Electricians who build distribution boards in workshops and small factories need a section that spreads one supply over many outgoing cables. They want a wall-mounted busbar enclosure with transparent covers, carrying three phases, neutral and earth, on which terminals and fuse bases can be clipped without drilling. The bars must be visible without opening it. Covers open only with a tool, can be sealed with wire, and must not shed loose fasteners.

The board follows a 320 mm grid; this section fills two squares by two. Each outer 320 mm edge has an opening, centred 58 mm from the wall, for stocked plates and cable entries of 277 x 122 mm. Further sections are added from the front, on the wall, and their bars linked through the side openings. Later sections should reuse the housing parts.

The clip-on gear fits the 60 mm busbar system: flat bars at 60 mm centres, 12 to 30 mm wide, 5 or 10 mm thick. Wall screws are 4.5 mm.

The maker is a plastics moulder with an assembly bench. Its largest moulding is 700 x 400 mm, and it cannot dispense seals in place.

| Target or limit | Value |
|---|---|
| Volume | 3,000 a year |
| Works cost | €190 at most |
| Depth from wall | 200 mm at most |
| Free depth before phase bars | 100 mm at least |
| Free height below bars, for cable bends | 280 mm at least |
| Each opening, clear | 220 x 80 mm at least |
| Mass, for one fitter | 18 kg at most |
| Continuous current | 630 A, 690 V, 50 Hz; neutral 400 A |
| Fault | 20 kA for 1 s, 40 kA peak; neutral and earth 12 kA for 1 s |
| Between live bars | 8 mm through air, 12 mm over surfaces |
| Protection | class II, IK08, glow wire 960 °C; IP65 with openings closed |
| Ambient | -25 to 40 °C |
| Fitters' driver setting | 2.5 N·m |

# The design

### What the current asks for

Two loads size the inside: heat at 630 A, and the push between phases at the 40 kA peak. At 60 mm centres that push is 0.2 x 40² / 0.06 = 5,300 N per metre of bar.

IP65 rules out vents, so losses must stay low. A 30 x 10 mm copper bar, 635 mm long, has 37 µΩ cold. Three lose 3 x 630² x 37 µΩ = 44 W, perhaps 60 W warm. Spread over 0.88 m² of front and sides at 5 W/m²K, that warms the walls by about 14 K.

### The choices that set the layout

| Question | Chosen | Rejected, and why |
|---|---|---|
| Housing | two boxes, 320 x 640 mm | One 640 mm square exceeds the largest moulding. Four 320 mm squares need 16 cover screws and 8 connectors, against 8 and 4. |
| Housing material | unfilled polycarbonate, base and cover | Steel needs an insulating lining for class II. A glass-filled base shrinks less than a clear cover: 38 µm/m·K x 615 mm x 45 K = 1.05 mm, nearly all of the screws' 0.6 mm float at each end. |
| Phase bars | 30 x 10 mm, 2.1 A/mm² | 30 x 5 mm doubles the loss to 88 W; 20 x 10 mm runs at 3.2 A/mm². |
| Bar supports | four | Two would each carry 318 mm of bar, 1.7 kN, too much for a moulded seat. |
| Joining boxes | wedges driven from the front | Bolts across the joint need a driver turned sideways between live-bar positions and walls. |

The €190 aim also favours one base and one cover moulding, each used twice. It makes neutral and earth smaller too: 20 x 10 and 12 x 10 mm. The five bars weigh 6.9 kg; five full-size ones would weigh 8.5 kg.

### Five bars through one opening

Each opening is 245 x 92 mm. Five bars all at 60 mm centres would span 256 mm, so neutral and earth move inward and lie 20 mm nearer the wall. The set then spans 233 mm. Phases have 30 mm between faces; the closest pair, a phase and the earth bar, is 20 mm apart sideways and 10 mm in depth, or 22 mm.

The bars cross the upper half, leaving the lower half for cables. They end 2.5 mm inside the joint faces, which leaves room for insulating caps with 1.5 mm walls on the phase and neutral ends. Without caps, live copper would lie bare behind an opening's plate, and a metal plate would fit there. Each cap is 20 mm long and ends 1 mm inside the face, so the way round it from copper to plate is 21 mm.

### Holding the bars through a fault

Supports stand 35 and 285 mm either side of the joint, so the longest span is 250 mm. An inner support takes half of 250 plus half of 70 mm: 160 mm x 5.3 N/mm = 850 N. Continuity of the bar raises this to about 1 kN. The push and its reaction close within one glass-filled polyester moulding, not through the floor.

Each phase lies on a bed 1.5 mm high. This lets the notch have R2 corners without the bar riding on them. I estimate 100 MPa there, against a strength of about 125 cold, but only some 75 at the 85 °C that the bars may reach.

### Clamping copper through plastic that settles

One strip presses all five bars at each support, with three screws between them. It stays 0.6 mm clear of the support, so the screws' force goes into the copper. Disc springs, pressed 0.19 of their 0.25 mm, put about 325 N on each screw. Creep of 0.05 mm would take about a quarter of that; what is left after long heat is to be tested.

The screws are floating metal beside live bars. A sleeve on the strip, 11 mm long, enters a socket in the support and makes the path from bar to screw about 14 mm.

Friction alone holds the bars lengthwise. At an estimated 145 N a clamp on the least loaded phase bar, it is 4 x 2 x 0.2 x 145 = 230 N, against 17 N of bar weight. The bars can still grow 635 mm x 17 µm/m·K x 65 K = 0.7 mm.

### Sealing a long, soft frame

Seals cannot be dispensed in place, so they are foam loops, moulded and bonded into grooves. The cover's line cuts across the corners, leaving cover screws and wall screws outside it, and steps in at mid-side.

At the screws, a 1.2 mm tongue sinks 1.8 mm into foam 6.5 mm high, or 28%. Tubes in the cover then stop on the base's corner posts. Between screws, cover and base bow apart, so the tongue is cambered by 1.3 mm along the long sides. I estimate 25 to 40% squeeze there, depending on how flat the wall is.

The cover screws are plastic, so the closed front has no metal screws to touch. Their 14 mm thread cannot fall through the threaded hole round the 10.8 mm neck. Seven turns free them.

### Joining boxes on the wall

Left and top faces carry foam standing 2 mm proud; right and bottom faces carry a matching ridge. One moulding thus mates with itself. On either side of each joined opening, a channel-shaped wedge hooks 4 mm behind the edges of both boxes and draws them together on 1° ramps. Barbs snap in at the end.

### Pieces and processes

| Piece | No. | Material | Process and what it asks |
|---|---|---|---|
| Base | 2 | PC V0 | injection moulding, four side slides, unscrewing cores; hollow walls, draft |
| Cover | 2 | PC V0 | polished injection mould; slides for wire slots, unscrewing cores |
| Cover screw | 8 | PA6-GF30 V0 | injection mould split along the axis; cored head and shank |
| Connector | 4 | PA6-GF30 V0 | two-plate injection mould; open channel |
| Support, clamp strip | 4 each | PBT-GF30 V0 | two-plate injection moulds; hollow, cross webs |
| Phase, neutral caps | 6, 2 | PC V0 | two-plate injection moulds; draft, ribs that grip the bar |
| Cover, flange gaskets | 2, 6 | polyurethane foam | foamed in a grooved plate; flat back |
| Phase, neutral, earth bars | 3, 1, 1 | copper ETP | sawn drawn flat; stock sections |
| Label | 2 | polyester film | steel-rule die; rounded corners |

Bought: eight 4.8 x 16 mm support screws, and twelve 4.8 x 32 mm clamp screws with captive washer and disc spring.

### Order of assembly

1. Bond in the flange gaskets, bring the bases together and drive in four connectors.
2. Bond in the cover gaskets and screw down the supports.
3. Slide the bars in from the side. At 635 mm they cannot drop between inner walls about 600 mm apart.
4. Fit strips and clamp screws, and push the caps on the bar ends from both sides. Then fit covers, cover screws and labels.

### Check against the brief

| Target | Verdict |
|---|---|
| 3,000 a year | met: mouldings, cut stock and bought screws suit it |
| €190 | not costed, which must be done before release; served by repeated mouldings and smaller neutral and earth |
| Grid, two by two | met: 640 x 640 mm over joint faces; locating pegs stand 2.5 mm proud and enter the neighbour |
| Depth 200 mm | met: 185 mm |
| 100 mm before phases | met: 117 mm where gear clips on, 101 mm over the four clamp strips; these set the cover's depth, as one 6 mm shallower would leave only 95 mm there |
| 280 mm below bars | met: about 327 mm below the supports |
| Openings | met: eight, about 244 x 91 mm at the narrowest |
| Stocked plates and entries | to be tested on the flange frames; four of the eight outer faces have no foam, so the buyer must be asked whether the plates bring their own seal |
| Later sections | housing parts are reused; linking the bars isn't shown, as the model has no couplers |
| 60 mm system, wall screws | met for the phases: 30 x 10 mm at 60 mm centres; neutral and earth lie off this pitch and take single terminals only, so the buyer must be asked about four-pole gear; 6 mm wall holes |
| No loose cover fasteners | met: 14 mm thread behind a 12.2 mm hole |
| Bars visible, covers opened by tool | met: clear smoked covers; screw heads flush in their cups, with a cross recess |
| 18 kg | met by estimate: 11 to 15 kg; to be weighed |
| 630 A; neutral 400 A | to be tested; 2.1 and 2.0 A/mm² |
| Faults | missed by estimate at warm phase seats; the rest to be tested; earth bar sees 100 A/mm² for 1 s |
| 8 and 12 mm | met: bars 22 mm apart; 14 mm from bar to clamp screw |
| Class II, IK08, glow wire, IP65, ambient | to be tested |
| 2.5 N·m | to be tested; about 12 MPa shear in the screw's neck |
| Wire seal | slots and eyes provided; their alignment on a tightened screw is to be tested |

Weak spots, which stay open until changed as named, tested or settled with the buyer:
- The phase seats have little reserve in a full fault, and none when warm: the supports must be wider under the phases, to a size worked out for 85 °C, which takes room from gear and couplers; their upper ends cannot grow much, with under 2 mm to spare in the boxes' cut corners. The model that follows doesn't have these wider supports, and they hold up its release.
- Moulding tolerances shift the foam squeeze by about 4 points either way.
- Bars have no end stops. Caps cover the live ends until couplers replace them, but a plate over an upper side opening must still be insulating, as class II is untested with a metal one. The caps' grip is to be tested too; once the opening is closed, the plate 1 mm in front keeps them on. Fitters must pull off the caps on both sides of a joint before the next section goes on: each needs 18.5 mm to leave its bar, and facing caps would stand 2 mm apart.
- Couplers to the next section have only 55 mm between supports, and lap each bar by 25 mm at most. One that carries 630 A on so short a lap must be found or designed before release.
- Boxes can be added on the wall, but the barbs release only from the back.
- The base needs slender mould cores, and its thicker spots may sink.

design.py (build123d, millimetres) builds the pieces and their assembly, and ends with product, the parts list, where each made piece names the folder of its shop programs. Its other words: bodies: what moves as one, the first standing still; joins: how the copies of a body hold; joints: a tree, each at 0 in the pose drawn; after: joints that move first; order: each copy with the way it comes from, and how far; show: about six seconds of the product at work; stands: false if it is held, hung or bolted down; mounted: what a wall, door or bench holds; comes_out: pulls right out; yearly: how many are made in a year; spec: the ratings, loads, sizes and flows of such a product; tools: tool points with their payload.

FILE: design.py
"""Five-pole 630 A busbar enclosure: two coupled boxes under smoked covers.

Pieces lie as on the bench: X along the bars, Y along a box, Z from the back to the front.
"""
from math import radians, sqrt, tan

from build123d import *


DRAFT = 0.5
SMALL_DRAFT = 1.5  # on short walls
SHUT_OFF = 3  # on edges that a mould's parting climbs
CORE_R, CELL_R = 2, 1  # inside corners of the coring, in thick and in thin walls

# Box: two square modules, with a flange opening in each free side
MODULE, DEPTH = 320, 185  # the cover stays 101 clear of the clamp strips
HALF = MODULE / 2
BASE_H, FLOOR, FLOOR_R = 128, 4, 1.5
ROOM_IN = 19  # sizes named _IN count inward from the flange faces
DOME_D, DOME_H = 30, 1.5

# Corner posts
POST_IN, POST_D = 12.5, 19.6
NOTCH, NOTCH_ROOT = 17, 14
FOOT_R, FOOT_H = 14, 5
WALL_HOLE = 6  # 4.5 mm wall screws float 0.75 each way, outside the seal
THREAD_D, THREAD_CORE, THREAD_PITCH, THREAD_L = 14, 12.2, 3, 21  # shallow round thread of the cover screws
THREAD_TOP, THREAD_MOUTH = 125, 17.5  # a funnel leads the screw in
THREAD_END = THREAD_TOP - THREAD_L - THREAD_PITCH

# Cover seal: its line cuts each corner and steps in at the middle of the long sides
SEAL_IN, SEAL_STEP, SEAL_CUT, SEAL_R = 5, 10, 48, 6
SEAL_W, SEAL_H, SEAL_FLOOR = 5, 6.5, 122.5
SEAL_SQUEEZE = 1.8  # at the screws
CROWN_R = 1.5
GLUE_ROOM = 0.3  # a gasket is so much narrower than its groove
RIM_IN, RIM_TOP, RIM_UNDER, RIM_WALL = 9, 130, 119.5, 1.5
TROUGH_FLOOR, TROUGH_R = 107.5, 0.6
LIP_TOP, LIP_W = 120, 1.5  # the lip runs on across each corner as a ledge

# Flange openings; plates and cable entries of 277 x 122 sit on the pegs and reach from the foot to the rim
FLANGE_Z = 58
OPENING, OPENING_R = (245, 92), 1.5
SILL_IN, SILL_DEEP = 6, 8  # coring behind each opening
MOUTH, MOUTH_DEEP = (249, 96), 5
NIB_W, NIB_PITCH = 3, 100
GASKET, GASKET_R, GASKET_W = (261, 108), 7, 4.5
GASKET_PROUD = 2  # enough to follow the frames where they bow between the wedges
GASKET_DEEP, CORING, CORING_AT = 4, (8, 1.5), 119
RIDGE_W, RIDGE_GROOVE_W = 3, 5.4  # the ridge of a plain face presses into its neighbour's gasket
CHANNEL_L, CHANNEL_Z, CHANNEL_DEEP, BAND_DEEP = 222, 114, 6, 0.8
POCKET_FROM, POCKET_TO, POCKET_TOP, POCKET_DEEP, POCKET_WALL = 112.5, 131, 123, 3.5, 1.2
WINDOW_AT, WINDOW_W, WINDOW_DEEP = 120, 10, 12
PEG_AT, PEG_Z, PEG_D, PEG_L, PEG_PLAY, SOCKET_L = 115, 120, 3, 2.5, 0.2, 4.6
LUG = [(POCKET_FROM, 117), (118.5, 117), (118.5, PEG_Z), (124, POCKET_TOP), (POCKET_FROM, POCKET_TOP)]

# Slits beside each opening, open to the front, lead into ways with a ramp for a wedge
SLIT_AT, SLIT_W, SLIT_FROM, SLIT_DEEP = 136.7, 4.5, 2.5, 7.6
SKIN, WEB = 3, 2
CHAMBER_IN, CORNER_IN, CHAMBER_FROM, CHAMBER_TO = 16.5, 17.5, 19, 34.5
WAY_AT, WAY_W, WAY_IN, WAY_WALL_IN, WAY_R = 132.7, 11.4, 10.5, 11, 3
RAMP_IN, RAMP_ANGLE, RAMP_END = 5, 1, 12
WEDGE_Z, WEDGE_L = 27, 88
WEDGE_W, WEDGE_BACK, WEDGE_HOOK, WEDGE_PLAY, WEDGE_GRIP = 18.6, 2.6, 4.3, 0.3, 0.04
LEG_T, BARB, BARB_LAND, BARB_LEAD, BARB_PLAY = 1.4, 0.8, 1, 3, 0.3  # a leg is strained by 0.9% as its barb passes
PRY_W, PRY_DEEP, PRY_PITCH = 4, 2.5, 8
LAND, LAND_HOLE, LAND_HOLE_IN, LAND_HOLE_PITCH = 3.5, 3, 7.5, 10
LAND_HOLES = [(side * (HALF - LAND_HOLE_IN), k * LAND_HOLE_PITCH) for side in (-1, 1) for k in (-1, 0, 1)]

# Floor bosses and rim eyes, with pilots for 4.8 mm thread-forming screws
GRID, BOSS_AT = 25, 125
BOSSES = [(x, middle + y) for middle in (HALF, -HALF) for x in range(-BOSS_AT, BOSS_AT + 1, GRID)
          for y in range(-BOSS_AT, BOSS_AT + 1, GRID) if BOSS_AT in (abs(x), abs(y))] + [(-BOSS_AT, 0), (BOSS_AT, 0)]
BOSS_D, BOSS_TOP, BOSS_DRAFT = 9, 17, 3
PILOT = 4.3  # 0.9 d, drafted to 0.85 d, so that the screw hardly spreads the boss
PILOT_END = 3  # blind, and clear of the screw's tip
BRACE_L, BRACE_TOP = 12, 11
EYE_D, EYE_IN, EYE_TOP, EYES = 8.4, 14.4, 122, 9
RIB_W, RIB_OUT, RIB_TOP = 1.5, 2, 125
RIBS_AT, TIES_AT = (-85, -35, 35, 85), (-2 * GRID, -40, 0, 40, 2 * GRID)

# Cover and its screws
COVER_FRONT, COVER_WALL, COVER_DRAFT, COVER_EDGE_R = 3.5, 3, 2.5, 1.5
COVER_POCKET_R = 0.5  # small, as walls that meet at 45 degrees would form a lump
LENS_D, LENS_H = 11, 0.5
BEAD_IN, BEAD_H = 1, 5
TUBE_D = 23.5
TUBE_BORE, TUBE_FLOOR, SEAL_WALL = 16, 4, 2.8
TONGUE_W, TONGUE_ROOT, TONGUE_CAMBER = 1.2, 129.5, 1.3
HEAD_D, HEAD_L, HEAD_R, HEAD_PLAY = 19, 24, 0.5, 1.2
NECK_D, TIP_D, LEAD_IN = 10.8, 10, 2
CROSS_L, CROSS_W, CROSS_EYE, CROSS_DEEP = 14, 3.8, 7, 21
WAIST, WAIST_FROM, WAIST_TO = 14.6, 3, 19  # flats keep the head's walls thin
WIRE_HOLE, WIRE_HOLE_Z, WIRE_SLOT_W, WIRE_SLOT_IN = 5, 13, 3.4, 4.8
SHANK_BORE = 7
HEAD_SEAT = DEPTH - HEAD_L
SHANK_L = HEAD_SEAT - THREAD_TOP + THREAD_L
LABEL_IN, LABEL_FROM, LABEL_TO, LABEL_R, LABEL_T = 8, 31, 53, 0.5, 0.2
LABEL_OUTLINE = [(0, -LABEL_FROM), (0, -LABEL_TO), (LABEL_TO, 0), (LABEL_FROM, 0)]

# Bars: flat copper to EN 13601, phases on the 60 mm busbar system; places count from the upper module's middle
BAR_L, BAR_T, BAR_R = 635, 10, 0.5  # they end 2.5 inside the flange faces, capped until couplers join them to the next box's
BAR_BREAK = 0.3  # on the sawn edges
CAP_WALL, CAP_L, CAP_PLAY = 1.5, 20, 0.3  # insulating caps on the live ends, 1 inside the flange faces
CAP_RIB_W, CAP_GRIP = 2, 0.04  # a rib on each broad side grips the bar
PHASE_W, NEUTRAL_W, EARTH_W = 30, 20, 12
PHASE_PITCH, PHASE_MID, NEUTRAL_AT, EARTH_AT = 60, -9, 107, -110
PHASES_AT = [PHASE_MID + k * PHASE_PITCH for k in (1, 0, -1)]
PHASE_SEAT, LOW_SEAT, SEAT_PLAY = 54, 34, 0.25
SEAT_R, BED_W, BED_H = 2, 24, 1.5  # a phase lies on a raised bed, clear of its seat's round corners

# Supports and clamp strips
SUPPORTS_AT = [middle + side * BOSS_AT for middle in (-HALF, HALF) for side in (-1, 1)]
SUPPORT_W, SHOULDER, SHOULDER_R = 14.6, 96.8, 1
SUPPORT_WALL, STRIP_WALL, CELL_ROOF, CLAMP_BOSS, CLAMP_RIB = 3, 2.2, 2.5, 9.6, 6
STRIP_W, STRIP_R = 14.2, 0.5
EAR_TOP, EAR_FLOOR, EAR_MOUTH, CHEEK_SLIT = 42, 20, 122.5, 1.6
CHEEK = (EARTH_AT + EARTH_W / 2 + SEAT_PLAY, -SHOULDER - CHEEK_SLIT)  # narrows the low seat to the earth bar
KERBS = [(-HALF, -EAR_MOUTH), (CHEEK_SLIT - EAR_MOUTH, EARTH_AT - EARTH_W / 2 - SEAT_PLAY), CHEEK,
         (NEUTRAL_AT + NEUTRAL_W / 2 + SEAT_PLAY, HALF)]
ARCH, ARCH_R = [(-34, BOSS_TOP), (70, BOSS_TOP), (56, 37), (-20, 37)], 8
RELIEF = [(89, BOSS_TOP), (112, BOSS_TOP), (111, 22), (90, 22)]
PAD_W, PAD_H = 8, 0.3  # the strip bears on the middle of each bar, and flexes between them
PINCH = 0.04  # the pads give so much under the screws
STRIP_UNDER, STRIP_FEET = PHASE_SEAT + BAR_T + PAD_H, LOW_SEAT + BAR_T + PAD_H
STRIP_TOP, STRIP_ENDS, STRIP_LEG_AT, STRIP_CHAMFER = 80, (-116.5, 118), 98, 7
CLAMP_GAP = 0.6  # it stays open, so that all the screws' force goes into the bars
SUPPORT_TOP = STRIP_UNDER - CLAMP_GAP
CLAMPS_AT, CLAMP_SEAT = (-91, 12.5, 91), 67.5
CLAMPS = [(0, y) for y in CLAMPS_AT]
SLEEVE_D, SLEEVE_L, SLEEVE_PLAY = 8, 11, 0.6  # the way from a bar round it to the screw is 14
PROBE_D = 3
PANEL, PANEL_AT, PANEL_DEEP = (7, 23), -35, 0.3
SCREW_D, SCREW_HEAD_D, SCREW_HEAD_H = 4.8, 9.1, 4  # pan-head thread-forming screw for plastics
SUPPORT_SCREW_L, CLAMP_SCREW_L, CLAMP_PILOT_L = 16, 32, 19.2
WASHER_D, WASHER_T, DISC_T = 10, 1, 0.5  # plain washer and disc spring DIN 2093 A 10, captive on the clamp screw
DISC_CONE = 0.06  # 0.25 when free; it keeps 325 N on the strip as the plastic settles
CAPTIVE_H = WASHER_T + DISC_CONE + DISC_T
SCREW_HOLE, WELL_D = 5.4, 10.5

# Flange faces, z outward: left and top carry a gasket, right and bottom are plain
GASKETED = [Plane((-HALF, y, FLANGE_Z), (0, -1, 0), (-1, 0, 0)) for y in (HALF, -HALF)]
GASKETED += [Plane((0, MODULE, FLANGE_Z), (-1, 0, 0), (0, 1, 0))]
PLAIN = [Plane(Rot(Z=180) * face.location) for face in GASKETED]
FLANGES = GASKETED + PLAIN
QUARTERS = [(1, 1), (-1, 1), (-1, -1), (1, -1)]
POSTS = [(sx * (HALF - POST_IN), sy * (MODULE - POST_IN)) for sx, sy in QUARTERS]
FROM_EDGE = (Align.CENTER, Align.MIN)


def drafted(sketch, amount, angle=DRAFT, mode=Mode.ADD):
    """Extrudes a sketch with draft: it narrows away from its plane."""
    prisms = []
    for face, prism in zip(sketch.sketch.faces(), extrude(amount=amount, mode=Mode.PRIVATE).solids()):
        way = face.normal_at() * amount
        sides = [side for side in prism.faces() if abs(side.normal_at().dot(way.normalized())) < 0.5]
        prisms.append(prism.draft(sides, Plane(face.center(), z_dir=way), angle))
    add(prisms, mode=mode)


def pocket(sketch, amount, angle=DRAFT):
    drafted(sketch, amount, angle, Mode.SUBTRACT)


def core_edges(core):
    """The edges of a core, standing on its root, that form inside corners in the piece."""
    return [edge for edge in core.edges() - core.edges().group_by(Axis.Z)[0] if not edge.is_interior]


def lean(height, angle=DRAFT):
    return height * tan(radians(angle))


def level(z):
    return Plane.XY.offset(z)


def along_rim(z):
    """A level plane over each opening: x along the wall, y inward from the flange face."""
    return [Plane((face.origin.X, face.origin.Y, z), face.x_dir, (0, 0, 1)) for face in FLANGES]


def on_diagonals(inset):
    """A place in each corner, y pointing into the box."""
    return [Pos(sx * (HALF - inset), sy * (MODULE - inset)) * Rot(Z=135 + 90 * k) for k, (sx, sy) in enumerate(QUARTERS)]


def inset_box(inset):
    return MODULE - 2 * inset, 2 * MODULE - 2 * inset


def quartered(points):
    """An anticlockwise polygon, mirrored into all four quarters of the box."""
    with BuildSketch() as sketch:
        for sx, sy in QUARTERS:
            Polygon(*[(sx * x, sy * y) for x, y in points][::sx * sy], align=None)
    return sketch.sketch


def corner_cut(inset):
    """Where an outline parallel to the seal leaves the wall, counted from a module's edge."""
    return SEAL_CUT + (inset - SEAL_IN) * sqrt(2) - inset


def rim_outline(inset):
    x, cut = HALF - inset, corner_cut(inset)
    return quartered([(0, 0), (x - SEAL_STEP, 0), (x - SEAL_STEP, cut - SEAL_STEP), (x, cut),
                      (x, MODULE - cut), (HALF - cut, MODULE - inset), (0, MODULE - inset)])


def seal_outline(out):
    """All that lies inside the seal's line, grown outward."""
    with BuildSketch() as sketch:
        add(rim_outline(SEAL_IN))
        fillet(sketch.vertices(), SEAL_R)
        offset(amount=out)
    return sketch.sketch


def seal_band(out, width):
    with BuildSketch() as sketch:
        add(seal_outline(out))
        add(seal_outline(out - width), mode=Mode.SUBTRACT)
    return sketch.sketch


def gasket_band(width):
    """A band along the middle of a flange's groove."""
    with BuildSketch() as sketch:
        inset = (GASKET_W - width) / 2
        RectangleRounded(GASKET[0] - 2 * inset, GASKET[1] - 2 * inset, GASKET_R - inset)
        offset(amount=-width, mode=Mode.SUBTRACT)
    return sketch.sketch


def lugs():
    with BuildSketch() as sketch:
        Polygon(*[(x, z - FLANGE_Z) for x, z in LUG], align=None)
        mirror(about=Plane.YZ)
    return sketch.sketch


def base_room():
    with BuildPart() as room:
        with BuildSketch(level(RIM_TOP)) as outline:
            Rectangle(*inset_box(ROOM_IN))
            chamfer(outline.vertices(), RIM_IN + LIP_W + corner_cut(RIM_IN + LIP_W) - 2 * ROOM_IN)
        drafted(outline, FLOOR - RIM_TOP)
        fillet(room.edges().group_by(Axis.Z)[0], FLOOR_R)
    return room.part


def base_chambers():
    """The hollows behind the ways, cored from the back: one round each post, one in each mid-wall web."""
    side = [(WAY_WALL_IN, CHAMBER_TO), (CORNER_IN, CHAMBER_TO)]
    corner = [*side[::-1], (WAY_WALL_IN, WAY_WALL_IN), *[(b, a) for a, b in side]]
    middle = [(SKIN, 0), (SKIN, CHAMBER_FROM), (WAY_WALL_IN, CHAMBER_FROM), (WAY_WALL_IN, CHAMBER_TO),
              (CHAMBER_IN, CHAMBER_TO), (CHAMBER_IN, 0)]
    with BuildPart() as chambers:
        with BuildSketch() as corners:
            add(quartered([(HALF - a, MODULE - b) for a, b in corner]))
            fillet(corners.vertices(), CORE_R)
        drafted(corners, BASE_H)
        with BuildSketch() as middles:
            add(quartered([(HALF - a, b) for a, b in middle]))
            fillet(middles.vertices(), CORE_R)
        drafted(middles, BASE_H - LAND)

        # A relief under each ramp leaves the ledge that a wedge's barb snaps behind
        with BuildSketch(*along_rim(0)) as reliefs:
            with Locations((0, RAMP_IN)), GridLocations(2 * WAY_AT, 0, 2, 1):
                Rectangle(WAY_W, POST_IN - RAMP_IN, align=FROM_EDGE)
        drafted(reliefs, RAMP_END)
    return chambers.part


def base_ways():
    """The wedges' ways, cored from the front: their outer sides are the ramps."""
    with BuildPart() as ways:
        with BuildSketch(*along_rim(BASE_H)) as mouths:
            with GridLocations(2 * WAY_AT, 0, 2, 1):
                RectangleRounded(WAY_W, WAY_IN, WAY_R, align=FROM_EDGE)
        drafted(mouths, RAMP_END - BASE_H)
        with BuildSketch(level(BASE_H)) as ramps:
            Rectangle(*inset_box(RAMP_IN))
        drafted(ramps, -BASE_H, RAMP_ANGLE, Mode.INTERSECT)
    return ways.part


def base_slits():
    with BuildPart() as slits:
        with BuildSketch(*FLANGES) as outlines:
            with Locations((0, SLIT_FROM - FLANGE_Z)), GridLocations(2 * SLIT_AT, 0, 2, 1):
                Rectangle(SLIT_W, BASE_H, align=FROM_EDGE)
        drafted(outlines, -SLIT_DEEP, SMALL_DRAFT)
    return slits.part


def base_shell():
    """Floor, hollow walls, posts and rim."""
    with BuildPart() as shell:
        # Walls, notched for the posts, on a round-cornered foot
        with BuildSketch():
            add(quartered([(0, 0), (HALF, 0), (HALF, MODULE - NOTCH), (HALF - NOTCH_ROOT, MODULE - NOTCH_ROOT),
                           (HALF - NOTCH, MODULE), (0, MODULE)]))
        extrude(amount=BASE_H)
        with BuildSketch():
            RectangleRounded(*inset_box(0), FOOT_R)
        extrude(amount=FOOT_H)

        # Upstand of the rim, the trough behind its lip, and the room
        with BuildSketch(level(BASE_H)):
            add(seal_outline(0))
        extrude(amount=RIM_TOP - BASE_H)
        with BuildPart(mode=Mode.SUBTRACT) as trough:
            with BuildSketch(level(RIM_TOP)) as outline:
                add(rim_outline(RIM_IN))
            drafted(outline, TROUGH_FLOOR - RIM_TOP)
            with BuildSketch(level(TROUGH_FLOOR)) as lip:
                Rectangle(*inset_box(ROOM_IN - LIP_W))
            pocket(lip, LIP_TOP - TROUGH_FLOOR)
            fillet(trough.edges().group_by(Axis.Z)[0], TROUGH_R)
        add(base_room(), mode=Mode.SUBTRACT)

        # Coring of the walls
        add(base_chambers(), mode=Mode.SUBTRACT)
        add(base_ways(), mode=Mode.SUBTRACT)
        with BuildPart(mode=Mode.SUBTRACT) as sills:
            with BuildSketch(*along_rim(0)) as outlines:
                with Locations((0, SILL_IN)):
                    Rectangle(OPENING[0], CHAMBER_IN - SILL_IN, align=FROM_EDGE)
            drafted(outlines, SILL_DEEP, BOSS_DRAFT)
            fillet(core_edges(sills.part), CORE_R)

        # Posts, each tied to its corner by the walls of two ways
        with BuildSketch(level(BASE_H)) as posts:
            with Locations(*POSTS):
                Circle(POST_D / 2)
        drafted(posts, -BASE_H)
        with BuildSketch(level(THREAD_END)) as bores:
            with Locations(*POSTS):
                Circle(THREAD_CORE / 2)
        pocket(bores, FLOOR - THREAD_END)
        with Locations(level(BASE_H)), Locations(*POSTS):
            CounterBoreHole(WALL_HOLE / 2, THREAD_D / 2, BASE_H - THREAD_END)
        with Locations(level((BASE_H + THREAD_TOP) / 2)), Locations(*POSTS):
            Cone(THREAD_D / 2, THREAD_MOUTH / 2, BASE_H - THREAD_TOP, mode=Mode.SUBTRACT)

        # The gasket's groove bridges the chambers
        with BuildSketch(level(BASE_H)) as bridge:
            add(seal_band(SEAL_W / 2 + RIM_WALL, SEAL_W + RIM_WALL + 0.5))
        drafted(bridge, RIM_UNDER - BASE_H)
        with BuildSketch(level(RIM_TOP)) as groove:
            add(seal_band(SEAL_W / 2, SEAL_W))
        pocket(groove, SEAL_FLOOR - RIM_TOP)
        with Locations(level(BASE_H)), Locations(*LAND_HOLES):
            Hole(LAND_HOLE / 2, LAND)
    return shell.part


def make_base():
    with BuildPart() as base:
        add(base_shell())

        # Flange openings: a rebated mouth with locating nibs, and the gasket grooves
        with BuildSketch(*FLANGES) as openings:
            RectangleRounded(*OPENING, OPENING_R)
        pocket(openings, -ROOM_IN - 2)
        with BuildSketch(*FLANGES) as mouths:
            RectangleRounded(*MOUTH, OPENING_R)
            with Locations((0, -MOUTH[1] / 2)), GridLocations(NIB_PITCH, 0, 3, 1):
                Rectangle(NIB_W, NIB_W, mode=Mode.SUBTRACT)
        pocket(mouths, -MOUTH_DEEP, SMALL_DRAFT)
        with BuildSketch(*GASKETED):
            add(gasket_band(GASKET_W))
        with BuildSketch(*PLAIN):
            add(gasket_band(RIDGE_GROOVE_W))
            add(gasket_band(RIDGE_W), mode=Mode.SUBTRACT)
        extrude(amount=-GASKET_DEEP, mode=Mode.SUBTRACT)

        # Slits for the connectors, and the channel under the rim
        add(base_slits(), mode=Mode.SUBTRACT)
        with BuildPart(mode=Mode.SUBTRACT):
            with BuildSketch(*FLANGES) as channels:
                with Locations((0, CHANNEL_Z - FLANGE_Z)):
                    Rectangle(CHANNEL_L, RIM_UNDER - CHANNEL_Z, align=FROM_EDGE)
                    with GridLocations(2 * WINDOW_AT, 0, 2, 1):
                        Rectangle(WINDOW_W, RIM_UNDER - CHANNEL_Z, align=FROM_EDGE)
                add(lugs(), mode=Mode.SUBTRACT)
                with Locations((0, GASKET[1] / 2 - GASKET_W)), GridLocations(2 * CORING_AT, 0, 2, 1):
                    Rectangle(*CORING, align=FROM_EDGE)  # coring under the gasket
            drafted(channels, -WINDOW_DEEP)
            with BuildSketch():
                add(rim_outline(CHANNEL_DEEP))
            extrude(amount=BASE_H, mode=Mode.SUBTRACT)
        with BuildSketch(*FLANGES):
            with Locations((0, CHANNEL_Z - FLANGE_Z)):
                Rectangle(CHANNEL_L, BASE_H - CHANNEL_Z, align=FROM_EDGE)
        extrude(amount=-BAND_DEEP, mode=Mode.SUBTRACT)

        # A pocket at each front corner of the gasket; the peg on one lug enters the socket in the neighbour's
        with BuildSketch(*FLANGES):
            with GridLocations(POCKET_FROM + POCKET_TO, 0, 2, 1):
                Rectangle(POCKET_TO - POCKET_FROM, POCKET_TOP - FLANGE_Z, align=FROM_EDGE)
            RectangleRounded(*[size + 2 * POCKET_WALL for size in GASKET], GASKET_R + POCKET_WALL, mode=Mode.SUBTRACT)
            add(lugs(), mode=Mode.SUBTRACT)
            with Locations((-PEG_AT, PEG_Z - FLANGE_Z)):
                SlotOverall(SOCKET_L, PEG_D + PEG_PLAY)
        extrude(amount=-POCKET_DEEP, mode=Mode.SUBTRACT)
        with BuildPart() as pegs:
            with Locations(*FLANGES), Locations((PEG_AT, PEG_Z - FLANGE_Z)):
                Cylinder(PEG_D / 2, 2 * PEG_L)
            fillet(pegs.edges().filter_by(GeomType.CIRCLE), PEG_D / 4)

        # Floor: a square of blind bosses and a gate dome in each module
        with BuildSketch(level(BOSS_TOP)) as bosses:
            with Locations(*BOSSES):
                Circle(BOSS_D / 2)
        drafted(bosses, FLOOR - BOSS_TOP, -BOSS_DRAFT)
        with BuildSketch(level(BRACE_TOP)) as braces:
            with Locations(*on_diagonals(HALF - BOSS_AT)):
                Rectangle(WEB, BRACE_L, align=(Align.CENTER, Align.MAX))
        drafted(braces, FLOOR - BRACE_TOP, -DRAFT)
        with BuildSketch(level(BOSS_TOP)) as pilots:
            with Locations(*BOSSES):
                Circle(PILOT / 2)
        pocket(pilots, PILOT_END - BOSS_TOP)
        with Locations((0, HALF, FLOOR), (0, -HALF, FLOOR)):
            add(gate_dome(DOME_D, DOME_H))

        # Eyes and ribs in the troughs
        with BuildSketch(*along_rim(EYE_TOP)) as eyes:
            with Locations((0, EYE_IN)), GridLocations(GRID, 0, EYES, 1):
                Circle(EYE_D / 2)
        drafted(eyes, TROUGH_FLOOR - EYE_TOP, -DRAFT)
        for top, places in ((RIB_TOP, RIBS_AT), (EYE_TOP, TIES_AT)):
            with BuildSketch(*along_rim(top)) as ribs:
                with Locations(*[(x, RIM_IN) for x in places]):
                    Rectangle(RIB_W, RIB_OUT, align=FROM_EDGE)
            drafted(ribs, TROUGH_FLOOR - top, -DRAFT)
        with BuildSketch(*along_rim(EYE_TOP)) as eye_holes:
            with Locations((0, EYE_IN)), GridLocations(GRID, 0, EYES, 1):
                Circle(PILOT / 2)
        pocket(eye_holes, TROUGH_FLOOR - EYE_TOP)
    return base.part


def gate_dome(diameter, height):
    with BuildPart() as dome:
        with BuildSketch(Plane.XZ):
            with BuildLine():
                TangentArc((0, height), (diameter / 2, 0), tangent=(1, 0))
                Polyline((diameter / 2, 0), (0, 0), (0, height))
            make_face()
        revolve(axis=Axis.Z)
    return dome.part


def cover_tray(inset, top):
    with BuildPart() as tray:
        with BuildSketch(level(BASE_H)) as outline:
            RectangleRounded(*inset_box(inset), POST_IN - inset)
        drafted(outline, top - BASE_H, COVER_DRAFT)
        fillet(tray.edges().group_by(Axis.Z)[-1], COVER_EDGE_R)
    return tray.part


def gasket_relief():
    """The cover's rim stands clear of the gasket's crown, so that only the tongue presses it."""
    with BuildPart() as relief:
        with BuildSketch(level(BASE_H)):
            add(seal_band(SEAL_W / 2, SEAL_W))
        extrude(amount=TONGUE_ROOT - BASE_H)
    return relief.part


def cover_tongue():
    """The rib that presses the gasket: cambered along the long sides, where cover and base bow apart between the screws."""
    edge, end = SEAL_FLOOR + SEAL_H - SEAL_SQUEEZE, MODULE - SEAL_CUT
    with BuildPart() as tongue:
        with BuildSketch(level(TONGUE_ROOT)) as outline:
            add(seal_band(TONGUE_W / 2, TONGUE_W))
        drafted(outline, -SEAL_H)
        with BuildSketch(Plane.YZ):
            with BuildLine():
                ThreePointArc((-end, edge), (0, edge - TONGUE_CAMBER), (end, edge))
                Polyline((end, edge), (MODULE, edge), (MODULE, DEPTH), (-MODULE, DEPTH), (-MODULE, edge), (-end, edge))
            make_face()
        extrude(amount=HALF, both=True, mode=Mode.INTERSECT)
    return tongue.part


def make_cover():
    ceiling, inside = DEPTH - COVER_FRONT, SEAL_IN + COVER_WALL / 2
    with BuildPart() as cover:
        # Tray, with a bead and four screw tubes that land on the base's rim and posts
        add(cover_tray(SEAL_IN - COVER_WALL / 2, DEPTH))
        with BuildSketch(level(BASE_H)) as bead:
            RectangleRounded(*inset_box(BEAD_IN), POST_IN)
        drafted(bead, BEAD_H, COVER_DRAFT)
        with BuildSketch(level(DEPTH)) as tubes:
            with Locations(*POSTS):
                Circle(TUBE_D / 2)
        drafted(tubes, BASE_H - DEPTH, -DRAFT)

        # The sealing wall parts the room from the pockets at corners and mid-walls, and ends in a tongue
        with BuildPart(mode=Mode.SUBTRACT) as rooms:
            with BuildSketch(level(BASE_H)) as outline:
                RectangleRounded(*inset_box(inside), POST_IN - inside)
            drafted(outline, ceiling - BASE_H, COVER_DRAFT)
            with BuildSketch(level(BASE_H)) as wall:
                add(seal_band(SEAL_WALL / 2, SEAL_WALL))
            pocket(wall, ceiling - BASE_H, -DRAFT)
            fillet(rooms.solids().sort_by(SortBy.VOLUME)[-1].edges().group_by(Axis.Z)[-1], COVER_EDGE_R)
            fillet([edge for core in rooms.solids().sort_by(SortBy.VOLUME)[:-1] for edge in core_edges(core)], COVER_POCKET_R)
            with BuildSketch(level(ceiling)) as tube_backs:
                with Locations(*POSTS):
                    Circle(TUBE_D / 2)
            pocket(tube_backs, BASE_H - ceiling)
        add(gasket_relief(), mode=Mode.SUBTRACT)
        add(cover_tongue())
        with Locations((0, 0, ceiling)):
            add(gate_dome(LENS_D, LENS_H), rotation=(180, 0, 0))

        # Cups for the heads: the hole in each floor is threaded, which keeps the screw captive
        with BuildSketch(level(HEAD_SEAT)) as cups:
            with Locations(*POSTS):
                Circle((HEAD_D + HEAD_PLAY) / 2)
        pocket(cups, HEAD_L, -DRAFT)
        with BuildSketch(level(BASE_H)) as bores:
            with Locations(*POSTS):
                Circle(TUBE_BORE / 2)
        pocket(bores, HEAD_SEAT - TUBE_FLOOR - BASE_H)
        with Locations(level(HEAD_SEAT)), Locations(*POSTS):
            Hole(THREAD_D / 2)
        add([wire_slots(side, POST_IN) for side in (-1, 1)], mode=Mode.SUBTRACT)
    return cover.part


def wire_slots(side, length):
    """A sealing wire goes through a cup's outer wall and the screw's eye, and comes out of the cross recess."""
    with BuildPart() as slots:
        with BuildSketch(Plane.XZ.offset(side * (POST_IN - MODULE))):
            with Locations((0, HEAD_SEAT + WIRE_HOLE_Z)), GridLocations(MODULE - 2 * WIRE_SLOT_IN, 0, 2, 1):
                SlotOverall(WIRE_HOLE, WIRE_SLOT_W, rotation=90)
        extrude(amount=-side * length)
    return slots.part


def cross_recess():
    with BuildPart() as recess:
        with BuildSketch(level(HEAD_L)) as cross:
            Rectangle(CROSS_L, CROSS_W, rotation=45)
            Rectangle(CROSS_L, CROSS_W, rotation=-45)
            Rectangle(CROSS_EYE, CROSS_EYE)
        drafted(cross, -CROSS_DEEP, SMALL_DRAFT)
    return recess.part


def make_cover_screw():
    with BuildPart() as screw:
        with BuildSketch(Plane.XZ):
            Polygon((0, -SHANK_L), (TIP_D / 2, -SHANK_L), (THREAD_D / 2, LEAD_IN - SHANK_L),
                    (THREAD_D / 2, THREAD_L - SHANK_L), (NECK_D / 2, THREAD_L + LEAD_IN - SHANK_L),
                    (NECK_D / 2, 0), (HEAD_D / 2, 0), (HEAD_D / 2, HEAD_L), (0, HEAD_L), align=None)
        revolve(axis=Axis.Z)
        fillet(screw.edges().filter_by(GeomType.CIRCLE).sort_by(Axis.Z)[-1], HEAD_R)
        with BuildSketch(level(WAIST_FROM)):
            Circle(HEAD_D)
            for turn in (90, -90):
                Trapezoid(WAIST, WAIST / 2, 90 - SMALL_DRAFT, rotation=turn, align=FROM_EDGE, mode=Mode.SUBTRACT)
        extrude(amount=WAIST_TO - WAIST_FROM, mode=Mode.SUBTRACT)
        add(cross_recess(), mode=Mode.SUBTRACT)
        with BuildSketch(level(-SHANK_L)) as bore:
            Circle(SHANK_BORE / 2)
        pocket(bore, SHANK_L)
        with Locations(Plane((0, 0, WIRE_HOLE_Z), z_dir=(1, 0, 0))):
            Hole(WIRE_HOLE / 2)  # eye for the sealing wire
    return screw.part


def make_cover_gasket():
    # Both gaskets are moulded and bonded, as the shop can't pour foam into a groove
    with BuildPart() as gasket:
        with BuildSketch():
            add(seal_band((SEAL_W - GLUE_ROOM) / 2, SEAL_W - GLUE_ROOM))
        extrude(amount=SEAL_H)
        fillet(gasket.edges().group_by(Axis.Z)[-1], CROWN_R)
    return gasket.part


def make_flange_gasket():
    with BuildPart() as gasket:
        with BuildSketch(level(-GASKET_DEEP)):
            add(gasket_band(GASKET_W - GLUE_ROOM))
        extrude(amount=GASKET_DEEP + GASKET_PROUD)
        fillet(gasket.edges().group_by(Axis.Z)[-1], CROWN_R)
    return gasket.part


def make_connector():
    """A channel-section wedge: driven down the ramps from the front, it draws two flanges together and snaps home."""
    mouth = RAMP_IN + lean(BASE_H - WEDGE_Z, RAMP_ANGLE) - WEDGE_GRIP
    ledge, catch = RAMP_IN + lean(BASE_H - RAMP_END, RAMP_ANGLE), RAMP_END - BARB_PLAY - WEDGE_Z
    tip = catch - BARB_LAND - BARB_LEAD
    with BuildPart() as wedge:
        with BuildSketch(Plane.XZ) as outline:
            Trapezoid(WEDGE_W, WEDGE_L, 90 - RAMP_ANGLE, align=FROM_EDGE)
        drafted(outline, WEDGE_BACK)
        fillet(wedge.faces().sort_by(Axis.Y)[0].edges().sort_by(SortBy.LENGTH)[-2:], WEDGE_BACK - WEDGE_PLAY)

        # Each jaw runs on as a spring leg, whose barb catches behind the ramp's end and is pressed aside from the back
        with BuildSketch(Plane.XZ) as jaws:
            Polygon((mouth, 0), (ledge, catch), (ledge - BARB, catch), (ledge - BARB, tip + BARB_LEAD),
                    (ledge + WEDGE_PLAY, tip), (ledge + LEG_T, tip), (mouth + LEG_T, -LEG_T), (WEDGE_W / 2, 0), align=None)
            mirror(about=Plane.YZ)
            Trapezoid(WEDGE_W, WEDGE_L, 90 - RAMP_ANGLE, align=FROM_EDGE)
            Trapezoid(2 * mouth, WEDGE_L, 90 - RAMP_ANGLE, align=FROM_EDGE, mode=Mode.SUBTRACT)
        drafted(jaws, -WEDGE_HOOK)

        # Notches near the head, by which a screwdriver levers it out
        with BuildSketch(Plane.XZ.offset(-WEDGE_HOOK)) as notches:
            with Locations((0, WEDGE_L - PRY_PITCH - PRY_W / 2)), GridLocations(0, PRY_PITCH, 1, 2):
                Rectangle(WEDGE_W, PRY_W)
        pocket(notches, PRY_DEEP, SMALL_DRAFT)
    return wedge.part


def support_blank(top):
    """The drafted, round-ended outside of the support."""
    with BuildPart() as blank:
        with BuildSketch(level(BOSS_TOP)) as outline:
            SlotCenterToCenter(2 * BOSS_AT, SUPPORT_W, rotation=90)
        drafted(outline, top - BOSS_TOP)
    return blank.part


def support_arches():
    """What is cut out of the support's underside, drawn well past its sides."""
    with BuildPart() as arches:
        with BuildSketch(Plane.YZ) as side:
            Polygon(*RELIEF, align=None)
            fillet(side.vertices().group_by(Axis.Y)[-1], CELL_R)
            Polygon(*ARCH, align=None)
            fillet(side.vertices().group_by(Axis.Y)[-1], ARCH_R)
        extrude(amount=HALF, both=True)
    return arches.part


def make_support():
    with BuildPart() as support:
        add(support_blank(SUPPORT_TOP))

        # Side view: low ends with their kerbs, five seats, and the arch underneath
        with BuildSketch(Plane.YZ) as side:
            with Locations((0, LOW_SEAT)):
                Trapezoid(2 * SHOULDER, SUPPORT_TOP - LOW_SEAT, 90 - DRAFT, align=FROM_EDGE)
            fillet(side.vertices().group_by(Axis.Y)[-1], SHOULDER_R)
            Rectangle(MODULE, LOW_SEAT, align=FROM_EDGE)
            for start, end in KERBS:
                with Locations((start, LOW_SEAT)):
                    Trapezoid(end - start, EAR_TOP - LOW_SEAT, 90 - DRAFT, align=(Align.MIN, Align.MIN))
            with Locations(*[(y, PHASE_SEAT - BED_H) for y in PHASES_AT]):
                mouth = PHASE_W + 2 * (SEAT_PLAY + lean(BAR_T))
                Trapezoid(mouth, BED_H + BAR_T, 90 + DRAFT, align=FROM_EDGE, mode=Mode.SUBTRACT)
                Trapezoid(BED_W, BED_H, 45, align=FROM_EDGE)
            fillet([corner for corner in side.vertices() if EAR_TOP < round(corner.Y) < PHASE_SEAT], SEAT_R)
            fillet([corner for corner in side.vertices() if round(corner.Y) == LOW_SEAT and abs(corner.X) < BOSS_AT], BAR_R)
        extrude(amount=SUPPORT_W, both=True, mode=Mode.INTERSECT)
        add(support_arches(), mode=Mode.SUBTRACT)

        # Cored from the back up to an even roof, with cross webs under the seats
        with BuildPart(mode=Mode.SUBTRACT) as cells:
            with BuildSketch(level(BOSS_TOP)) as hollow:
                Rectangle(SUPPORT_W - 2 * SUPPORT_WALL, 2 * (BOSS_AT - SUPPORT_WALL) - WELL_D)
            drafted(hollow, SUPPORT_TOP - CELL_ROOF - BOSS_TOP)
            for y, length, under in support_roofs():
                with BuildSketch(level(under)) as roof:
                    with Locations((0, y)):
                        Rectangle(SUPPORT_W, length)
                pocket(roof, SUPPORT_TOP - under, -DRAFT)
            fillet(core_edges(cells.part), CELL_R)
        with BuildSketch(level(EAR_TOP)) as cheek:
            with Locations((0, sum(CHEEK) / 2)):
                SlotOverall(SUPPORT_W - 2 * SUPPORT_WALL, WEB)
        pocket(cheek, LOW_SEAT - EAR_TOP)

        # Wells for the mounting screws; for the clamp screws, sockets for the strip's sleeves over blind pilots
        with BuildSketch(level(EAR_TOP)) as wells:
            with GridLocations(0, 2 * BOSS_AT, 1, 2):
                Circle(WELL_D / 2)
        pocket(wells, EAR_FLOOR - EAR_TOP)
        with Locations(level(EAR_FLOOR)), GridLocations(0, 2 * BOSS_AT, 1, 2):
            Hole(SCREW_HOLE / 2)
        with BuildSketch(level(SUPPORT_TOP - SLEEVE_L)) as bosses:
            with Locations(*CLAMPS):
                Circle(CLAMP_BOSS / 2)
        drafted(bosses, -CLAMP_PILOT_L - WEB)
        with BuildSketch(level(SUPPORT_TOP)) as sockets:
            with Locations(*CLAMPS):
                Circle((SLEEVE_D + SLEEVE_PLAY) / 2)
        pocket(sockets, -SLEEVE_L)
        with BuildSketch(level(SUPPORT_TOP - SLEEVE_L)) as pilots:
            with Locations(*CLAMPS):
                Circle(PILOT / 2)
        pocket(pilots, -CLAMP_PILOT_L)
    return support.part


def support_roofs():
    """Place, length and underside of what stands in the support's hollow: seats, sockets, ribs and cross webs."""
    low_ends = [(side * BOSS_AT, 2 * (BOSS_AT - CLAMPS_AT[-1] - WEB), LOW_SEAT - CELL_ROOF) for side in (-1, 1)]
    seats = [(y, PHASE_W + 2 * SUPPORT_WALL, PHASE_SEAT - BED_H - CELL_ROOF) for y in PHASES_AT]
    sockets = [(y, SLEEVE_D + 2 * SUPPORT_WALL, PHASE_SEAT - BED_H - CELL_ROOF) for y in CLAMPS_AT]
    ribs = [(y, CLAMP_RIB, SUPPORT_TOP - SLEEVE_L - CLAMP_PILOT_L - WEB) for y in CLAMPS_AT]
    webs = [(y, WEB, BOSS_TOP) for y in (*PHASES_AT, PHASE_MID - PHASE_PITCH / 2)]
    return low_ends + seats + sockets + ribs + webs


def strip_blank():
    """The solid outside of the clamp strip, before its legs are shaped."""
    with BuildPart() as blank:
        with BuildSketch(level(STRIP_FEET - PAD_H)) as outline:
            with Locations((0, STRIP_ENDS[0])):
                Rectangle(STRIP_W, STRIP_ENDS[1] - STRIP_ENDS[0], align=FROM_EDGE)
        drafted(outline, STRIP_TOP - STRIP_FEET + PAD_H)
        chamfer(blank.edges().group_by(Axis.Z)[-1].filter_by(Axis.X), STRIP_CHAMFER)
        fillet(blank.edges() - blank.edges().group_by(Axis.Z)[0], STRIP_R)
    return blank.part


def strip_span():
    """All below the strip, drawn well past its sides: the back spans the phases, the legs reach the low bars, and a pad stands over each."""
    with BuildPart() as span:
        with BuildSketch(Plane.YZ) as side:
            with Locations((0, STRIP_FEET)):
                Trapezoid(2 * STRIP_LEG_AT, STRIP_UNDER - STRIP_FEET, 90 - SHUT_OFF, align=FROM_EDGE)
            fillet(side.vertices().group_by(Axis.Y)[-1], SHOULDER_R)
            Rectangle(MODULE, STRIP_FEET, align=FROM_EDGE)
            with Locations(*[(y, STRIP_UNDER) for y in PHASES_AT], (NEUTRAL_AT, STRIP_FEET), (EARTH_AT, STRIP_FEET)):
                Trapezoid(PAD_W, PAD_H, 45, rotation=180, align=FROM_EDGE, mode=Mode.SUBTRACT)
        extrude(amount=HALF, both=True)
    return span.part


def make_clamp_strip():
    feet, half_boss = STRIP_FEET - PAD_H, WELL_D / 2 + WEB
    with BuildPart() as strip:
        add(strip_blank())
        add(strip_span(), mode=Mode.SUBTRACT)

        # Cells between the screw bosses, with a cross web over each phase
        starts = [STRIP_ENDS[0] + STRIP_WALL] + [y + half_boss for y in CLAMPS_AT]
        ends = [y - half_boss for y in CLAMPS_AT] + [STRIP_ENDS[1] - STRIP_WALL]
        with BuildPart(mode=Mode.SUBTRACT) as cells:
            with BuildSketch(level(feet)) as outlines:
                for start, end in zip(starts, ends):
                    with Locations((0, start)):
                        Rectangle(STRIP_W - 2 * STRIP_WALL, end - start, align=FROM_EDGE)
                with GridLocations(0, 2 * STRIP_LEG_AT, 1, 2):
                    Rectangle(STRIP_W, 2 * RIB_W, mode=Mode.SUBTRACT)
                with Locations(*[(0, y) for y in PHASES_AT]):
                    Rectangle(STRIP_W, RIB_W, mode=Mode.SUBTRACT)
            drafted(outlines, STRIP_TOP - CELL_ROOF - feet)
            roof_ends = cells.edges().group_by(Axis.Z)[-1].sort_by(Axis.Y)
            chamfer([roof_ends[0], roof_ends[-1]], STRIP_CHAMFER - WEB)
            fillet(core_edges(cells.part), CELL_R)

        # Sleeves reach into the support and shield the screws from the bars
        with BuildSketch(level(STRIP_UNDER)) as sleeves:
            with Locations(*CLAMPS):
                Circle(SLEEVE_D / 2)
        drafted(sleeves, -SLEEVE_L)

        # Counterbores for the screws, small holes over the phases, and the type panel
        with BuildSketch(level(STRIP_TOP)) as wells:
            with Locations(*CLAMPS):
                Circle(WELL_D / 2)
        pocket(wells, CLAMP_SEAT - STRIP_TOP)
        with BuildSketch(level(CLAMP_SEAT)) as holes:
            with Locations(*CLAMPS):
                Circle(SCREW_HOLE / 2)
        pocket(holes, STRIP_UNDER - SLEEVE_L - CLAMP_SEAT)
        with Locations(level(STRIP_TOP)), GridLocations(0, PHASE_PITCH, 1, 3):
            Hole(PROBE_D / 2)
        with Locations((0, PANEL_AT, STRIP_TOP)):
            Box(*PANEL, 2 * PANEL_DEEP, mode=Mode.SUBTRACT)
    return strip.part


def flat_bar(width):
    with BuildPart() as bar:
        with BuildSketch(Plane.YZ):
            RectangleRounded(width, BAR_T, BAR_R)
        extrude(amount=BAR_L / 2, both=True)
        chamfer(bar.faces().filter_by(Axis.X).edges(), BAR_BREAK)
    return bar.part


def make_phase_bar():
    return flat_bar(PHASE_W)


def make_neutral_bar():
    return flat_bar(NEUTRAL_W)


def make_earth_bar():
    return flat_bar(EARTH_W)


def end_cap(width):
    """A cap for a bar's right end, whose face lies at x = 0."""
    depth = CAP_L - CAP_WALL
    room = CAP_PLAY + lean(depth)
    with BuildPart() as cap:
        with BuildSketch(Plane.YZ.offset(-depth)) as outline:
            RectangleRounded(width + 2 * (room + CAP_WALL), BAR_T + 2 * (room + CAP_WALL), BAR_R + CAP_WALL)
        drafted(outline, CAP_L)
        with BuildSketch(Plane.YZ.offset(-depth)) as hollow:
            RectangleRounded(width + 2 * room, BAR_T + 2 * room, BAR_R)
            with GridLocations(0, BAR_T + 2 * room, 1, 2):
                Rectangle(CAP_RIB_W, 2 * (CAP_PLAY + CAP_GRIP), mode=Mode.SUBTRACT)
        pocket(hollow, depth)
    return cap.part


def make_phase_cap():
    return end_cap(PHASE_W)


def make_neutral_cap():
    return end_cap(NEUTRAL_W)


def make_label():
    with BuildPart() as label:
        with BuildSketch() as outline:
            Polygon(*LABEL_OUTLINE, align=None)
            fillet(outline.vertices(), LABEL_R)
        extrude(amount=LABEL_T)
    return label.part


def tapping_screw(length):
    with BuildPart() as screw:
        with BuildSketch(Plane.XZ):
            Polygon((0, -length), (0.5, -length), (SCREW_D / 2, 0.8 * SCREW_D - length), (SCREW_D / 2, 0),
                    (SCREW_HEAD_D / 2, 0), (SCREW_HEAD_D / 2, SCREW_HEAD_H), (0, SCREW_HEAD_H), align=None)
        revolve(axis=Axis.Z)
        fillet(screw.edges().filter_by(GeomType.CIRCLE).sort_by(Axis.Z)[-1], SCREW_HEAD_H / 2)
        with Locations(level(SCREW_HEAD_H)):
            Box(SCREW_D, 1, SCREW_HEAD_H, mode=Mode.SUBTRACT)
            Box(1, SCREW_D, SCREW_HEAD_H, mode=Mode.SUBTRACT)
    return screw.part


def make_support_screw():
    return tapping_screw(SUPPORT_SCREW_L)


def make_clamp_screw():
    with BuildPart() as screw:
        with Locations((0, 0, CAPTIVE_H)):
            add(tapping_screw(CLAMP_SCREW_L))
        with BuildSketch(Plane.XZ):
            Polygon((0, 0), (WASHER_D / 2, 0), (WASHER_D / 2, WASHER_T + DISC_T), (SCREW_D / 2, CAPTIVE_H),
                    (0, CAPTIVE_H), align=None)
        revolve(axis=Axis.Z)
    return screw.part

# Places in the product: the backs stand on the wall plane y = 0
SEAM = Pos(0, 0, MODULE + PEG_L) * Rot(X=90)
BOXES = [SEAM * Pos(X=x) for x in (-HALF, HALF)]
FIELD = SEAM * Pos(0, HALF, 0)
SLITS = [Pos(Y=middle) * Rot(Z=turn) * Pos(0, SLIT_W / 2 - WEDGE_PLAY - SLIT_AT, WEDGE_Z)
         for middle in (HALF, -HALF) for turn in (180, 0)]
CUPS = [box * corner * Pos(Z=HEAD_SEAT) * Rot(Z=90) for box in BOXES for corner in on_diagonals(POST_IN)]
BAR_ENDS = [Pos(X=-BAR_L / 2) * Rot(Z=180), Pos(X=BAR_L / 2)]

if __name__ == "__main__":
    base, cover, cover_screw, label = make_base(), make_cover(), make_cover_screw(), make_label()
    cover_gasket, flange_gasket, connector = make_cover_gasket(), make_flange_gasket(), make_connector()
    support, clamp_strip = make_support(), make_clamp_strip()
    phase_bar, support_screw, clamp_screw = make_phase_bar(), make_support_screw(), make_clamp_screw()
    phase_cap, neutral_cap = make_phase_cap(), make_neutral_cap()
    assembly = Compound(children=[
        *[box * base for box in BOXES],  # Base
        *[box * face.location * flange_gasket for box in BOXES for face in GASKETED],  # Flange gasket
        *[box * Pos(Z=SEAL_FLOOR) * cover_gasket for box in BOXES],  # Cover gasket
        *[SEAM * slit * connector for slit in SLITS],  # Connector
        *[FIELD * Pos(X=x) * support for x in SUPPORTS_AT],  # Support
        *[FIELD * Pos(x, y, EAR_FLOOR) * support_screw for x in SUPPORTS_AT for y in (BOSS_AT, -BOSS_AT)],  # Support screw
        *[FIELD * Pos(0, y, PHASE_SEAT + BAR_T / 2) * phase_bar for y in PHASES_AT],  # Phase bar
        FIELD * Pos(0, NEUTRAL_AT, LOW_SEAT + BAR_T / 2) * make_neutral_bar(),  # Neutral bar-1
        FIELD * Pos(0, EARTH_AT, LOW_SEAT + BAR_T / 2) * make_earth_bar(),  # Earth bar-1
        *[FIELD * Pos(0, y, PHASE_SEAT + BAR_T / 2) * end * phase_cap for end in BAR_ENDS for y in PHASES_AT],  # Phase cap
        *[FIELD * Pos(0, NEUTRAL_AT, LOW_SEAT + BAR_T / 2) * end * neutral_cap for end in BAR_ENDS],  # Neutral cap
        *[FIELD * Pos(x, 0, -PINCH) * clamp_strip for x in SUPPORTS_AT],  # Clamp strip
        *[FIELD * Pos(x, y, CLAMP_SEAT - PINCH) * clamp_screw for x in SUPPORTS_AT for y in CLAMPS_AT],  # Clamp screw
        *[box * cover for box in BOXES],  # Cover
        *[cup * cover_screw for cup in CUPS],  # Cover screw
        BOXES[0] * Pos(LABEL_IN - HALF, MODULE - LABEL_IN, DEPTH) * label,  # Label-1
        BOXES[1] * Pos(HALF - LABEL_IN, MODULE - LABEL_IN, DEPTH) * Rot(Z=-90) * label,  # Label-2
    ])


def copies(piece, last, first=1):
    return [f"{piece}-{n}" for n in range(first, last + 1)]


def thread(male, x, y, start, end):
    return {"male": male, "d": THREAD_D, "pitch": THREAD_PITCH, "from": [x, y, start], "to": [x, y, end]}


POST_THREADS = [thread(False, x, y, THREAD_TOP, THREAD_END) for x, y in POSTS]
COVER_THREADS = [thread(False, x, y, HEAD_SEAT, HEAD_SEAT - TUBE_FLOOR) for x, y in POSTS]
SCREW_THREADS = [thread(True, 0, 0, -SHANK_L, THREAD_L - SHANK_L)]
CLAMP_THREADS = [{"male": True, "d": SCREW_D, "pitch": -2.2, "from": [0, 0, 0], "to": [0, 0, CAPTIVE_H - CLAMP_SCREW_L]}]
FRONT, LEFT, RIGHT, ABOVE = [0, -1, 0], [-1, 0, 0], [1, 0, 0], [0, 0, 1]
BARS = copies("Phase bar", 3) + ["Neutral bar-1", "Earth bar-1"]
UNDONE, LIFT = 360 * THREAD_L / THREAD_PITCH, 75
LIFTED = 360 * LIFT / THREAD_PITCH
SCREWS = {f"screw {n}": list(cup.position) for n, cup in enumerate(CUPS, 1)}
COVERS = {"left cover": list(SCREWS)[:4], "right cover": list(SCREWS)[4:]}
FAULT_KA = 20
FAULT_FORCE = round(0.2 * (2 * FAULT_KA) ** 2 * BAR_L / PHASE_PITCH)

product = {
    "name": "Five-pole 630 A busbar enclosure",
    "yearly": 3000,
    "pieces": {
        "Base": {"folder": "base", "material": "PC V0", "finish": "#d2d3cf plastic", "threads": POST_THREADS},
        "Cover": {"folder": "cover", "material": "PC V0", "finish": "#505054 clear", "threads": COVER_THREADS},
        "Cover screw": {"folder": "cover_screw", "material": "PA6-GF30 V0", "finish": "#62bb26 plastic", "threads": SCREW_THREADS},
        # Both gaskets are a soft, skinned polyurethane foam, 30 kPa at 30% squeeze
        "Cover gasket": {"folder": "cover_gasket", "material": "foam", "finish": "black rubber"},
        "Flange gasket": {"folder": "flange_gasket", "material": "foam", "finish": "black rubber"},
        "Connector": {"folder": "connector", "material": "PA6-GF30 V0", "finish": "#d2d3cf plastic"},
        "Support": {"folder": "support", "material": "PBT-GF30 V0", "finish": "#c4c5c6 plastic"},
        "Clamp strip": {"folder": "clamp_strip", "material": "PBT-GF30 V0", "finish": "#c4c5c6 plastic"},
        "Phase bar": {"folder": "phase_bar", "material": "copper ETP", "finish": "copper"},
        "Neutral bar": {"folder": "neutral_bar", "material": "copper ETP", "finish": "copper"},
        "Earth bar": {"folder": "earth_bar", "material": "copper ETP", "finish": "copper"},
        "Phase cap": {"folder": "phase_cap", "material": "PC V0", "finish": "#d2d3cf plastic"},
        "Neutral cap": {"folder": "neutral_cap", "material": "PC V0", "finish": "#d2d3cf plastic"},
        "Label": {"folder": "label", "material": "polyester film", "finish": "white plastic"},
        "Support screw": {"bought": f"TAPPING {SCREW_D}x{SUPPORT_SCREW_L}"},
        "Clamp screw": {"bought": f"thread-forming pan head screw {SCREW_D} x {CLAMP_SCREW_L} with captive disc spring and washer",
                        "material": "steel", "finish": "zinc steel", "grams": 6, "threads": CLAMP_THREADS},
    },
    "bodies": {
        "frame": ["Base-1"],
        "left cover": ["Cover-1", "Label-1"],
        "right cover": ["Cover-2", "Label-2"],
        **{name: [copy] for name, copy in zip(SCREWS, copies("Cover screw", 8))},
    },
    "joins": [
        *[[gasket, "Base-1", "glue"] for gasket in copies("Flange gasket", 3) + ["Cover gasket-1"]],
        *[[gasket, "Base-2", "glue"] for gasket in copies("Flange gasket", 6, 4) + ["Cover gasket-2"]],
        # A connector's jaws draw both bases' lips together, and one of its barbs snaps into each base
        *[[wedge, box, "snap"] for wedge in copies("Connector", 4) for box in copies("Base", 2)],
        *[[jaw, bar, "clamp"] for jaw in copies("Support", 4) + copies("Clamp strip", 4) for bar in BARS],
        # Each cap's ribs grip its bar's end
        *[[cap, bar, "clamp"] for cap, bar in zip(copies("Phase cap", 6), 2 * copies("Phase bar", 3))],
        *[[cap, "Neutral bar-1", "clamp"] for cap in copies("Neutral cap", 2)],
        ["Label-1", "Cover-1", "glue"],
        ["Label-2", "Cover-2", "glue"],
    ],
    "joints": [
        *[{"name": name, "type": "screw", "on": "frame", "moves": name, "at": at, "axis": FRONT,
           "pitch": THREAD_PITCH, "range": [0, LIFTED], "comes_out": True} for name, at in SCREWS.items()],
        *[{"name": name, "type": "slide", "on": "frame", "moves": name, "at": SCREWS[screws[0]], "axis": FRONT,
           "range": [0, LIFT], "comes_out": True, "after": dict.fromkeys(screws, LIFTED)} for name, screws in COVERS.items()],
    ],
    "order": [
        {"put": ["Base-1"]},
        {"put": copies("Flange gasket", 2), "from": LEFT, "travel": 20},
        {"put": ["Flange gasket-3"], "from": ABOVE, "travel": 20},
        {"group": "right box", "steps": [
            {"put": ["Base-2"]},
            {"put": copies("Flange gasket", 5, 4), "from": LEFT, "travel": 20},
            {"put": ["Flange gasket-6"], "from": ABOVE, "travel": 20},
        ]},
        {"put": ["@right box"], "from": RIGHT, "travel": 40},
        {"put": copies("Connector", 4), "from": FRONT, "travel": 130},
        {"put": copies("Cover gasket", 2), "from": FRONT, "travel": 20},
        {"put": copies("Support", 4), "from": FRONT, "travel": 130},
        {"put": copies("Support screw", 8), "from": FRONT, "travel": 130},
        {"put": BARS, "from": LEFT, "travel": 650},
        {"put": copies("Clamp strip", 4), "from": FRONT, "travel": 100},
        {"put": copies("Clamp screw", 12), "from": FRONT, "travel": 100},
        {"put": copies("Phase cap", 3) + ["Neutral cap-1"], "from": LEFT, "travel": 40},
        {"put": copies("Phase cap", 6, 4) + ["Neutral cap-2"], "from": RIGHT, "travel": 40},
        {"put": copies("Cover", 2), "from": FRONT, "travel": 30},
        {"put": copies("Cover screw", 8), "from": FRONT, "travel": 80},
        {"put": copies("Label", 2), "from": FRONT, "travel": 10},
    ],
    "show": [
        {"move": dict.fromkeys(SCREWS, UNDONE), "seconds": 1.5},
        {"move": dict.fromkeys(COVERS, LIFT) | dict.fromkeys(SCREWS, LIFTED), "seconds": 1.5},
        {"move": dict.fromkeys(COVERS, 0) | dict.fromkeys(SCREWS, UNDONE), "seconds": 1.5},
        {"move": dict.fromkeys(SCREWS, 0), "seconds": 1.5},
    ],
    "stands": False,
    "mounted": copies("Base", 2),
    "spec": {
        "size": [2 * MODULE, DEPTH, 2 * MODULE],
        "volts": 690, "amps": 630, "hz": 50, "ka": FAULT_KA, "watts_lost": 60, "cooling": "AN",
        "loads": [
            {"joint": "screw 1", "newton_metres": 2.5},
            # Two phases repel each other at the fault's peak
            {"on": "Phase bar-1", "newtons": FAULT_FORCE, "way": ABOVE},
            {"on": "Phase bar-2", "newtons": FAULT_FORCE, "way": [0, 0, -1]},
        ],
        "ip": 65,  # only once the installer has closed the eight outer openings; open as sold
        "mates": [[bar, "bar 30x10"] for bar in copies("Phase bar", 3)],
        # Either cover comes off, once all four of its screws are undone
        "swap": {"pull": FRONT, "grip": "Cover-1", "release": "screw 1", "live": False, "tools": True},
    },
}
